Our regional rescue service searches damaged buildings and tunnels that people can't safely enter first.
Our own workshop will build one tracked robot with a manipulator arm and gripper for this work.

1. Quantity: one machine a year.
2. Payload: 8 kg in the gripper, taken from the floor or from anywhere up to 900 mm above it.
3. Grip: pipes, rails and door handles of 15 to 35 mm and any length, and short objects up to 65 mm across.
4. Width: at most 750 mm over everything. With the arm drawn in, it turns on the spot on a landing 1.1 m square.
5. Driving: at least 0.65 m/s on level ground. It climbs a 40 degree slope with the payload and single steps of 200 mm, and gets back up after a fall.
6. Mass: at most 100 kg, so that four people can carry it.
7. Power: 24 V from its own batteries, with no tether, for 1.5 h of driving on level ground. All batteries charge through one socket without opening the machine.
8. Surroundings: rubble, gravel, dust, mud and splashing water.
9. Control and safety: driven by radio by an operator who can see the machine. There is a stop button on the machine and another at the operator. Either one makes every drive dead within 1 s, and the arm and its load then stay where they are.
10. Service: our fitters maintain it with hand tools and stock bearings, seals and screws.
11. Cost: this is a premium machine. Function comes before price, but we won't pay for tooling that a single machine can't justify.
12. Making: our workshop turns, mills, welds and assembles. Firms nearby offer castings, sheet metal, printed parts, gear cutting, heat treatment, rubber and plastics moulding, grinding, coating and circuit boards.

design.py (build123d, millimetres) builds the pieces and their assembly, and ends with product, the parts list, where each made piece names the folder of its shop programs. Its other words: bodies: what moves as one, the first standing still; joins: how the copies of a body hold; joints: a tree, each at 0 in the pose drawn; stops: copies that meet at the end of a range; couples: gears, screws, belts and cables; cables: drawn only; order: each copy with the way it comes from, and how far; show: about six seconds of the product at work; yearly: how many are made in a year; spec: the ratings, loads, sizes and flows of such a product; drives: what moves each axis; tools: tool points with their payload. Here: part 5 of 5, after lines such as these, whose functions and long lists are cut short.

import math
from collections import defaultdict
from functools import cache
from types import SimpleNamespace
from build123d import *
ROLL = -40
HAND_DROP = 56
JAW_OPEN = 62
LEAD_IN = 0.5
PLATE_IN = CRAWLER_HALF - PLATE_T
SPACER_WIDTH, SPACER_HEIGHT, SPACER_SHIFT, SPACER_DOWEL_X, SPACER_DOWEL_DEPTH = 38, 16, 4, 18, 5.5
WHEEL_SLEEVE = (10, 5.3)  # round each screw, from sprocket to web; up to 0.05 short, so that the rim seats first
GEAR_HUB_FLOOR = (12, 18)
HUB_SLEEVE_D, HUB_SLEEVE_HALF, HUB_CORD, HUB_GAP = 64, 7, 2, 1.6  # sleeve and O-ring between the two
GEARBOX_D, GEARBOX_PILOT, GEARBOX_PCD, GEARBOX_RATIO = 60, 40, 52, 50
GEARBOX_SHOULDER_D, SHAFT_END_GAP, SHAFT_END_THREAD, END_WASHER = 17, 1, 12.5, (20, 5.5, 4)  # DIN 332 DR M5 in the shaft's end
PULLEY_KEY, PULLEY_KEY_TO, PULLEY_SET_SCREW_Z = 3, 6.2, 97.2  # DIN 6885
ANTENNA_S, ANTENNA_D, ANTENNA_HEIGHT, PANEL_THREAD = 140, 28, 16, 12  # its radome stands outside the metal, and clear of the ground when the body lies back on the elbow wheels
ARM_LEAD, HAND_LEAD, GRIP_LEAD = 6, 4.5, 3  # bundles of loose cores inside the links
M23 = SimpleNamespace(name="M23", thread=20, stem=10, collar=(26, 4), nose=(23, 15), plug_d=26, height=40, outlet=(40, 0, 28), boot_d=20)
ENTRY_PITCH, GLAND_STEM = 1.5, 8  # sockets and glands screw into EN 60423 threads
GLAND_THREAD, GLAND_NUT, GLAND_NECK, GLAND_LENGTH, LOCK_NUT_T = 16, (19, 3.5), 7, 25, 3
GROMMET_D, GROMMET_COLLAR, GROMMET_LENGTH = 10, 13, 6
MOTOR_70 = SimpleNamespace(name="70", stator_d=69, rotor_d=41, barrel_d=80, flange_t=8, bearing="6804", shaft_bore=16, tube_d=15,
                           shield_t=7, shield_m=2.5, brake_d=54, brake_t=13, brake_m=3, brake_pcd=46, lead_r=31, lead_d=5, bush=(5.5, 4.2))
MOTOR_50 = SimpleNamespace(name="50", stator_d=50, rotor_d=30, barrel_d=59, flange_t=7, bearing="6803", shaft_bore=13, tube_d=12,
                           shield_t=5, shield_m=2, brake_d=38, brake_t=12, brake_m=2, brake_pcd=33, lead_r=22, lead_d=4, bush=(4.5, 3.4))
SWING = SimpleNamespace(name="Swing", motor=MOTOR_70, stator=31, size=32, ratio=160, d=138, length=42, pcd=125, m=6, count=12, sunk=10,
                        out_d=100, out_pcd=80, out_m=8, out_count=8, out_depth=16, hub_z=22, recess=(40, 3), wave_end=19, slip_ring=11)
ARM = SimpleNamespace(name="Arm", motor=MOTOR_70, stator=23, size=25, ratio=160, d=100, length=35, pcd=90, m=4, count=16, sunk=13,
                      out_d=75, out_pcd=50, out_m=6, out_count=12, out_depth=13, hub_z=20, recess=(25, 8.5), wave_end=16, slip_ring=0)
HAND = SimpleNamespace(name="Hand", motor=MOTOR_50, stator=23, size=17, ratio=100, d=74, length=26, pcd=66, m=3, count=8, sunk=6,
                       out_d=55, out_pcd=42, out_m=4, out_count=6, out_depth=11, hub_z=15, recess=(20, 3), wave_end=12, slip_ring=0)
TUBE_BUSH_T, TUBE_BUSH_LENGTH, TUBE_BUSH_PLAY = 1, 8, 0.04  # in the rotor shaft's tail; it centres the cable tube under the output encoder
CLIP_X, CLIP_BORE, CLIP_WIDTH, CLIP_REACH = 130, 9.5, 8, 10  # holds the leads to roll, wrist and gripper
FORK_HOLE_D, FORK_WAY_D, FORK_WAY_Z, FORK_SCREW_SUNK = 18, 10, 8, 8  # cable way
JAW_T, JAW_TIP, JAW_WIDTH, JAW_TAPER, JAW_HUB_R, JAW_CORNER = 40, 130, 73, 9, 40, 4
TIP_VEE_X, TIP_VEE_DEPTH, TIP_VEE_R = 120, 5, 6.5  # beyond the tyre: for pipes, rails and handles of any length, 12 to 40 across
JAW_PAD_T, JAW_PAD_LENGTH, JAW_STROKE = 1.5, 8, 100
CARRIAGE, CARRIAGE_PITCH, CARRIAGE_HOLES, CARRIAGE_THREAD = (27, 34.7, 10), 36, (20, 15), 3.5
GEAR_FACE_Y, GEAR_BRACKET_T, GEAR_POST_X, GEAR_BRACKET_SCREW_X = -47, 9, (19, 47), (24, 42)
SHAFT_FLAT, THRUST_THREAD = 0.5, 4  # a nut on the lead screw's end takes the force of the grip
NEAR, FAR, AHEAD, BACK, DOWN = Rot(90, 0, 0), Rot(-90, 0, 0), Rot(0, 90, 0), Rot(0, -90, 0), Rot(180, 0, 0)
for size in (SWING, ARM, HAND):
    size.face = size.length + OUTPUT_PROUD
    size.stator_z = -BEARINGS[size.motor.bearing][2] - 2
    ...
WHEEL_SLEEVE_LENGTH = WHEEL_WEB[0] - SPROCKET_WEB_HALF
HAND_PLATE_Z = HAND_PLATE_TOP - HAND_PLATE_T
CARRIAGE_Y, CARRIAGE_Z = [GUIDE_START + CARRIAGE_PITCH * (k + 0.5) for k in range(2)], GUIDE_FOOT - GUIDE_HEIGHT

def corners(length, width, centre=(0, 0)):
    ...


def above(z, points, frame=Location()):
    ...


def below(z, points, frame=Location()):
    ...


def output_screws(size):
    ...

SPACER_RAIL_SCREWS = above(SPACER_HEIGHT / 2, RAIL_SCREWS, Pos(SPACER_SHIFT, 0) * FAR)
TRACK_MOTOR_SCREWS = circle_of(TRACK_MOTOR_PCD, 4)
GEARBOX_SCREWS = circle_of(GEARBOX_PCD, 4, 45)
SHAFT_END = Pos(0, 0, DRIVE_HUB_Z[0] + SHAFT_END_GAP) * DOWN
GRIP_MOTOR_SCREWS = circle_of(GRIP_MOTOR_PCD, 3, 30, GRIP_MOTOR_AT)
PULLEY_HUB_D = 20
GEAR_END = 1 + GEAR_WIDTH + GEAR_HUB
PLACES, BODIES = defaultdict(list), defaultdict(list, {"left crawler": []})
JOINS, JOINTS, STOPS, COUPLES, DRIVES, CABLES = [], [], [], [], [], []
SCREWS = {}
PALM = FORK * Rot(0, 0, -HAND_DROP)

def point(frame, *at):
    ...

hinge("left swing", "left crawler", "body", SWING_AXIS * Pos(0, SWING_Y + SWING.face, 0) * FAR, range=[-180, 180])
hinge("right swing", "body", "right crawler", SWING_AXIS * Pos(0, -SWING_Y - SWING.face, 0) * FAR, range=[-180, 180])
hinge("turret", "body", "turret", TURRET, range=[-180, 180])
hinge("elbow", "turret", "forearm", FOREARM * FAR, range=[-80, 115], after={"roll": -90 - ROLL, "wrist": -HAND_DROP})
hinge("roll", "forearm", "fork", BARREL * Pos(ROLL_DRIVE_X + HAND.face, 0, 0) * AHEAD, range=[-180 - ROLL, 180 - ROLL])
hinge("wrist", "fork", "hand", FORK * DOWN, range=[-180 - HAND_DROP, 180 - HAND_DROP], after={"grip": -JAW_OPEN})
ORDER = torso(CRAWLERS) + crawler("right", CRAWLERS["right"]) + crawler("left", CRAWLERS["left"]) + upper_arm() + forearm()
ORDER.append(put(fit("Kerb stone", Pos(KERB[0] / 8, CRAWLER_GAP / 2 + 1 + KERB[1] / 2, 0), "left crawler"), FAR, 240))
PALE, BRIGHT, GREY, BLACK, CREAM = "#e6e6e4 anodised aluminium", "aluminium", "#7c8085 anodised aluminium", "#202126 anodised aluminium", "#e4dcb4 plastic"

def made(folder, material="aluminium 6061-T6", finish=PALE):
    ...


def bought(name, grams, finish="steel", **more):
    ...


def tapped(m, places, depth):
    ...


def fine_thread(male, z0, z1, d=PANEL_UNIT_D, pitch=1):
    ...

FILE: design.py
def drive_pieces(size, watts, grams):
    reducer = f"strain wave reducer size {size.size}, {size.ratio}:1, hollow, with crossed roller output bearing"
    motor = f"frameless brushless motor {size.motor.stator_d} x {size.stator}, 24 V {watts} W"
    folder = size.name.lower()
    return {
        f"{size.name} motor housing": made(f"{folder}_motor_housing"),
        f"{size.name} rotor shaft": made(f"{folder}_rotor_shaft", "alloy steel 42CrMo4", "steel"),
        f"{size.name} cable tube": made(f"{folder}_cable_tube", "stainless steel 304", "stainless steel"),
        f"{size.name} reducer case": bought(reducer, grams[0]),
        f"{size.name} reducer output": bought(reducer, grams[1], threads=tapped(size.out_m, above(size.face, output_screws(size)), size.out_depth)),
        f"{size.name} wave generator": bought(reducer, grams[2]),
        f"{size.name} stator": bought(motor, grams[3], "copper"),
        f"{size.name} rotor": bought(motor, grams[4]),
    }


def motor_pieces(motor, torque, grams):
    brake, encoder = f"spring-applied brake {motor.brake_d} mm, 24 V 7 W, {torque} N m", f"dual absolute magnetic ring encoder {motor.brake_d} mm, 5 V, RS-485"
    return {
        f"End shield {motor.name}": made(f"end_shield_{motor.name}"),
        f"Lead bush {motor.name}": bought(f"insulating sleeve {motor.bush[1]} x {motor.bush[0]}", 0.2, "white plastic", material="PA6"),
        f"Tube bush {motor.name}": bought(f"PTFE-lined plain bush {motor.tube_d} x {motor.tube_d + 2 * TUBE_BUSH_T} x {TUBE_BUSH_LENGTH}, ISO 3547", 3, "bronze"),
        f"Brake {motor.name} magnet": bought(brake, grams, "blackened steel"),
        f"Brake {motor.name} disc": bought(brake, grams // 8),
        f"Encoder {motor.name} head": bought(encoder, 15, "green plastic"),
        f"Encoder {motor.name} motor ring": bought(encoder, 4),
        f"Encoder {motor.name} output ring": bought(encoder, 6),
    }


def connector_pieces(size, contacts, grams):
    name, (_, collar), (nose_d, nose) = f"sealed and screened {size.name} circular connector, {contacts} crimp contacts", size.collar, size.nose
    return {
        f"{size.name} socket": bought(f"{name}, bulkhead socket M{size.thread}x{ENTRY_PITCH}", grams[0], "chrome",
                                      threads=fine_thread(True, 0, -size.stem, size.thread, ENTRY_PITCH) + fine_thread(True, nose, collar, nose_d)),
        f"{size.name} plug": bought(f"{name}, angled plug with cable clamp", grams[1], "chrome", threads=fine_thread(False, collar + LEAD_IN, nose, nose_d)),
    }


def bearing_pieces(name, sold_as=None, grams=None):
    return {f"Bearing {name} {part}": bought(sold_as, round(grams * share)) if sold_as else {"bought": f"BEARING {name}"} for part, share in (("outer", 0.6), ("inner", 0.4))}


TRACK_MOTOR_NAME = "brushless motor 68 mm, 24 V 300 W, with RS-485 encoder and 1 N m holding brake, keyed shaft"
GEARBOX_NAME = f"planetary gearbox 60 mm, two stages, {GEARBOX_RATIO}:1, 40 N m, sealed, keyed shafts, M5 in the output's end"
ROLLER_NAME = "road roller 24 x 126, hard-anodised shell on two sealed ball bearings, axle 8"
GRIP_MOTOR_NAME = "brushless motor 19 mm, 24 V 12 W, with 29:1 planetary head, RS-485 encoder and spring-applied brake 2 W, 0.01 N m"
SLIP_RING_NAME = "pancake slip ring 54 mm, 8 x 2 A"
GUIDE_NAME = "miniature linear guide MGN12C, stainless and sealed, two carriages on a rail of 172"
LEAD_SCREW_NAME = "lead screw Tr8x2 with machined end and bronze flange nut"
ACETAL, WEAR_STEEL, SHEET = ("acetal (POM)", "white plastic"), ("wear steel 450 HB", "zinc steel"), "aluminium 5052-H32"

PIECES = {
    "Outer plate": made("outer_plate", finish=GREY),
    "Inner plate": made("inner_plate", finish=GREY),
    "Rim": made("rim"),
    "Spacer": made("spacer") | {"threads": tapped(5, SPACER_RAIL_SCREWS, SPACER_HEIGHT)},
    "Slide rail": made("slide_rail", *ACETAL),
    "Skid": made("skid", finish=GREY),
    "Roller beam": made("roller_beam"),
    "Wheel half": made("wheel_half"),
    "Drive hub": made("drive_hub", "alloy steel 42CrMo4", "steel"),
    "Hub sleeve": made("hub_sleeve", finish=BRIGHT),
    "Drive sprocket": made("drive_sprocket", *WEAR_STEEL),
    "Idler sprocket": made("idler_sprocket", *WEAR_STEEL),
    "Hollow hub": made("hollow_hub", finish=BRIGHT),
    "Stub hub": made("stub_hub"),
    "Gear hub": made("gear_hub"),
    "Band": made("band", "stainless steel 420", "stainless steel") | {"flexible": True},
    "Belt": made("belt", "rubber NR", "#2c2d30 rubber"),
    "Motor cap": made("motor_cap", finish=BLACK),
    "Gear cap": made("gear_cap", finish=BLACK),
    "Belt duct": made("belt_duct", finish=BLACK),
    "Pack strap": made("pack_strap", SHEET),
    "Strap pad": made("strap_pad", "foam", "black foam"),
    "Swing hub": made("swing_hub"),
    "Swing flange": made("swing_flange", "stainless steel 303", "stainless steel"),
    "Body side": made("body_side"),
    "Shelf": made("shelf"),
    "Sill": made("sill"),
    "Roof": made("roof"),
    "Roof pad": made("roof_pad", "foam", "black foam"),
    "Panel pad": made("panel_pad", "foam", "black foam"),
    "Panel gasket": made("panel_gasket", "foam", "black foam"),
    "Front panel": made("front_panel", SHEET),
    "Back panel": made("back_panel", SHEET),
    "Belly": made("belly", SHEET),
    "Driver board": made("driver_board", "FR4", "green plastic"),
    "Turret": made("turret"),
    "Seal carrier": made("seal_carrier"),
    "Turret lid": made("turret_lid", SHEET),
    "Elbow axle": made("elbow_axle", "stainless steel 303", "stainless steel"),
    "Elbow wheel": made("elbow_wheel", finish=BRIGHT),
    "Hub ring": made("hub_ring", finish=BRIGHT),
    "Axle plate": made("axle_plate", finish=BRIGHT),
    "Elbow tyre": made("elbow_tyre", "TPU", CREAM),
    "Elbow bracket": made("elbow_bracket"),
    "Drum cover": made("drum_cover"),
    "Side cover": made("side_cover", SHEET),
    "Board tray": made("board_tray"),
    "Forearm tube": made("forearm_tube", finish=BLACK),
    "Roll plug": made("roll_plug", finish=BLACK),
    "Fork base": made("fork_base"),
    "Near cheek": made("near_cheek"),
    "Cheek cover": made("cheek_cover", SHEET),
    "Far cheek": made("far_cheek"),
    "Wrist drum": made("wrist_drum"),
    "Retainer": made("retainer", SHEET),
    "Wrist wheel": made("wrist_wheel"),
    "Wrist tyre": made("wrist_tyre", "TPU", CREAM),
    "Wrist cap": made("wrist_cap"),
    "Hand plate": made("hand_plate"),
    "Fixed jaw": made("fixed_jaw"),
    "Moving jaw": made("moving_jaw"),
    "Jaw pad": made("jaw_pad", "rubber NBR", "grey rubber"),
    "Vee pad": made("vee_pad", "rubber NBR", "grey rubber"),
    "Gear bracket": made("gear_bracket"),
    "Gear cover": made("gear_cover"),
    "Grip pinion": made("grip_pinion", "stainless steel 303", "stainless steel"),
    "Grip gear": made("grip_gear", "brass C360", "brass"),
    **drive_pieces(SWING, 270, (1700, 1200, 200, 250, 90)),
    **drive_pieces(ARM, 150, (700, 500, 100, 170, 60)),
    **drive_pieces(HAND, 90, (300, 210, 40, 105, 30)),
    **motor_pieces(MOTOR_70, 1.5, 150),
    **motor_pieces(MOTOR_50, 0.5, 60),
    **{piece: entry for name in ("626", "6004", "6805") for piece, entry in bearing_pieces(name).items()},
    **bearing_pieces("6803", "sealed ball bearing 6803-2RS C3, 17 x 26 x 5", 8),  # C3, since both rings of the rotors' bearings are pressed
    **bearing_pieces("6804", "sealed ball bearing 6804-2RS C3, 20 x 32 x 7", 18),
    **bearing_pieces("6816", "sealed ball bearing 6816-2RS, 80 x 100 x 10", 150),
    **bearing_pieces("15008", "sealed thin-section ball bearing 150 x 166 x 8", 200),
    "Joint plug": bought("keyed hybrid connector, 3 x 30 A and 6 signal crimp contacts", 4, "black plastic"),
    "Slip ring stator": bought(SLIP_RING_NAME, 35, "black plastic"),
    "Slip ring rotor": bought(SLIP_RING_NAME, 12, "brass"),
    "Swing seal": bought("radial shaft seal 110 x 140 x 8", 70, "black rubber", material="rubber NBR"),
    "Turret seal": bought("radial shaft seal 100 x 120 x 8", 40, "black rubber", material="rubber NBR"),
    "Road roller": bought(ROLLER_NAME, 71, "aluminium"),
    "Roller axle": bought(ROLLER_NAME, 56),
    "Hub O-ring": {"bought": f"ORING {HUB_SLEEVE_D}x{HUB_CORD}"},
    "Track motor": bought(TRACK_MOTOR_NAME, 1400, "blackened steel", threads=tapped(4, above(PLATE_IN, TRACK_MOTOR_SCREWS), 10)),
    "Track motor shaft": bought(TRACK_MOTOR_NAME, 32),
    "Gearbox case": bought(GEARBOX_NAME, 900, "blackened steel", threads=tapped(5, below(GEAR_HUB_FLOOR[1], GEARBOX_SCREWS), 10)),
    "Gearbox input": bought(GEARBOX_NAME, 38),
    "Gearbox output": bought(GEARBOX_NAME, 80, threads=tapped(5, [SHAFT_END], SHAFT_END_THREAD)),
    "End washer": bought("shaft end washer 5.5 x 20 x 4", 9, "blackened steel"),
    "Pulley": bought("toothed pulley HTD 5M, 24 teeth, bore 10 with keyway", 35, "aluminium", threads=tapped(3, [Pos(PULLEY_HUB_D / 2, 0, PULLEY_SET_SCREW_Z) * AHEAD], 3.6)),
    "Drive belt": bought("toothed belt HTD 580-5M-9", 20, "black rubber", material="rubber CR"),
    "Crawler pack": bought("NiMH battery pack 24 V 4 Ah with thermal switch", 1350, "blue plastic"),
    "Body pack": bought("NiMH battery pack 12 V 10 Ah with thermal switch and pull loop", 1750, "blue plastic"),
    "Relay": bought("power relay 24 V 80 A with coil diode", 45, "black plastic"),
    "Stop timer": bought("off-delay relay 24 V 10 A, 0.5 s, held up by its own capacitor", 40, "black plastic"),
    "Fuse holder": bought("twin fuse holder with a self-resetting 30 A blade breaker and a 3 A PTC fuse, 32 V", 20, "black plastic"),
    "Fuse block": bought("fuse block 32 V with negative bus, bolt-down main fuse 80 A and ten mini blade fuses", 140, "black plastic"),
    "Inertial sensor": bought("inertial sensor, 3-axis accelerometer and gyro, 5 V", 15, "red plastic"),
    "Controller": bought("robot controller 24 V 6 W with CAN, radio, remote stop and link watchdog", 160, "dark grey plastic"),
    "Stop button": bought("emergency stop button 22 mm, 24 V 5 A, two break contacts", 40, "red plastic", threads=fine_thread(True, 0, -PANEL_THREAD)),
    "Key switch": bought("key switch 22 mm, 24 V 5 A", 45, "chrome", threads=fine_thread(True, 0, -PANEL_THREAD)),
    "Charging socket": bought("charging socket 22 mm with cap, four poles, 30 V 10 A", 25, "black plastic", threads=fine_thread(True, 0, -PANEL_THREAD)),
    "Antenna": bought("low-profile dome antenna 2.4 GHz for a 22 mm panel hole", 30, "black plastic", threads=fine_thread(True, 0, -PANEL_THREAD)),
    "Panel nut": bought("ring nut M22x1", 3, "black plastic", threads=fine_thread(False, 0, 5)),
    "Hand grommet": bought(f"strain relief grommet for a {GROMMET_D} mm hole and a {GRIP_LEAD} mm cable", 1, "black rubber", material="rubber EPDM"),
    "Blanking plug": bought(f"blanking plug for an {FORK_HOLE_D} mm hole", 2, "black rubber", material="rubber EPDM"),
    **connector_pieces(M23, "4 x 30 A and 5 signal", (45, 110)),
    "Cable gland": {"bought": f"GLAND M{GLAND_THREAD}", "finish": "light grey plastic"},
    "Lock nut": bought(f"lock nut M{GLAND_THREAD}x{ENTRY_PITCH} for a cable gland, nickel-plated brass", 3, "chrome", threads=fine_thread(False, 0, LOCK_NUT_T, GLAND_THREAD, ENTRY_PITCH)),
    "Cable clip": bought(f"P-clip {CLIP_BORE} mm", 1, "black plastic", material="PA6"),
    "Gasket sleeve": bought("spacer sleeve 4.3 x 6 x 2", 0.2, "stainless steel"),
    "Wheel sleeve": bought(f"spacer sleeve {WHEEL_SLEEVE[1]} x {WHEEL_SLEEVE[0]} x {WHEEL_SLEEVE_LENGTH}, length +0/-0.05", 20, "zinc steel"),
    "Short spacer": bought("spacer sleeve 3.2 x 6 x 5", 1, "brass"),
    "Long spacer": bought("spacer sleeve 3.2 x 6 x 10", 2, "brass"),
    "Guide rail": bought(GUIDE_NAME, 110),
    "Carriage": bought(GUIDE_NAME, 34, threads=tapped(3, below(CARRIAGE_Z, corners(*CARRIAGE_HOLES)), CARRIAGE_THREAD)),
    "Lead screw": bought(LEAD_SCREW_NAME, 45, "stainless steel", threads=[{"male": True, "d": 6, "pitch": 1, "from": [0, 0, GEAR_END + THRUST_THREAD], "to": [0, 0, GEAR_END - 1.5]}]),
    "Lead nut": bought(LEAD_SCREW_NAME, 14, "bronze"),
    "Grip motor": bought(GRIP_MOTOR_NAME, 115, "blackened steel", threads=tapped(2, above(-GEAR_BRACKET_T, GRIP_MOTOR_SCREWS), 4.5)),
    "Grip motor shaft": bought(GRIP_MOTOR_NAME, 3),
    "Dowel": {"bought": "ISO2338 4x16"},
    "Thrust nut": {"bought": "ISO4035 M6"},
    "Kerb stone": {"bought": "granite kerb stone", "material": "stone", "finish": "#c9c2b2 paint", "prop": True},
    **SCREWS,
}

# Supply rails
# - Each crawler: pack 24 V 4 Ah, self-resetting breaker 30 A, relay, driver board, and back to the pack. Track motor 2.5 A on level
#   ground, 12.5 A rated (a slope of 45 degrees with the payload), limited to 25 A.
# - Body: two packs 12 V 10 Ah in series, both poles in 10 mm2 to the fuse block. Ahead of the main fuse it feeds the controller
#   (0.25 A, fuse 3 A, turned on by the key switch) and the stop timer (3 A, fuse 5 A), and takes the charging socket's four poles (body pack,
#   fuse 5 A; each crawler, fuse 3 A; negative bus).
#   Behind the main fuse of 80 A and the relay, twin cables go to four boards in the body (swings 11 A, 28 A peak, fuses 30 A; turret and
#   elbow 7 A, 18 A peak, fuses 20 A) and, through the turret and one elbow loop, to three boards in the forearm, each on a branch of its own
#   (one fuse 20 A; roll and wrist 4 A, 9 A peak; grip 0.6 A, 0.8 A peak). The controller holds the sum under 75 A.
#   Bus and STOP line to the forearm share that cable; their short branches from the controller aren't drawn
# - Tracks and swings have one lead for the phases (2.5 mm2) and one for brake and encoder. The other motors have one bundle of loose PTFE cores
#   (turret and elbow 3 x 1.5 mm2, roll and wrist 3 x 0.75 mm2, with 6 x 0.08 mm2). It is threaded with only its crimp contacts on, and
#   these then click into their plugs. Each board switches its brake and gives its encoder 5 V. Every encoder answers over RS-485, with
#   a checksum, on a twisted pair with a screen of its own, which is grounded at the board.
# - The two loops at the elbow have a polyurethane sheath, a gland at one end and a sealed plug at the other. Elbow motor (18 A) and
#   forearm supply (18.8 A) plug into the turret, in two codings, on contacts of 30 A behind their fuses of 20 A; screens pass on the shells.
#   The inertial sensor hangs on the right crawler's board, the antenna on the controller.
# - Both stop buttons (the front one on a plug), remote stop and link watchdog lie in series with the stop timer. When one opens, the controller ramps the drives down.
#   After 0.5 s, whatever the controller does, the timer cuts the STOP line, which feeds the three relay coils and, on every board, the gate
#   drivers and the brake: bridges go dead and brakes fall in even while a turning motor keeps its board alive.
# - Each slip ring has eight ways of 2 A: two for the CAN bus, one for the STOP line, two for the charging line (2 A) and three for the return,
#   which joins the crawler pack's negative to the negative bus in 0.75 mm2. The ground pin of a crawler board's bus plug stays empty.
# All screws and the thrust nut are set with medium threadlocker; covers, belly, sills, roof, rims,
# forearm tube and fork base lie on a film of sealant
product = {
    "name": "Tracked rescue robot with arm",
    "yearly": 1,
    "pieces": PIECES,
    "bodies": BODIES,
    "joins": JOINS,
    "joints": JOINTS,
    "stops": STOPS,
    "couples": COUPLES,
    "drives": DRIVES,
    "tools": [{"on": "Fixed jaw-1", "at": point(PALM, TIP_VEE_X, 0, HAND_PLATE_Z - JAW_T / 2), "payload_kg": 8}],
    "cables": CABLES,
    "order": ORDER,
    "show": [
        {"move": {"left track": 360, "right track": 360, "roll": -ROLL, "grip": JAW_STROKE - JAW_OPEN}, "seconds": 1},
        {"move": {"left swing": 25, "right swing": -25, "elbow": 45, "wrist": -20}, "seconds": 1.4},
        {"move": {"grip": -JAW_OPEN}, "seconds": 0.7},
        {"move": {"left swing": -10, "right swing": 10, "elbow": -20, "turret": -70, "wrist": -HAND_DROP}, "seconds": 1.5},
        {"move": {"right swing": 42, "turret": 0, "roll": 0, "left track": 720, "right track": 720}, "seconds": 1},
        {"move": {"left swing": 0, "right swing": 0, "elbow": 0, "wrist": 0, "grip": 0}, "seconds": 1},
    ],
    "spec": {"grams": 85000, "volts": 24, "run_hours": 1.5},  # the mass is an estimate; the time is for level ground
}
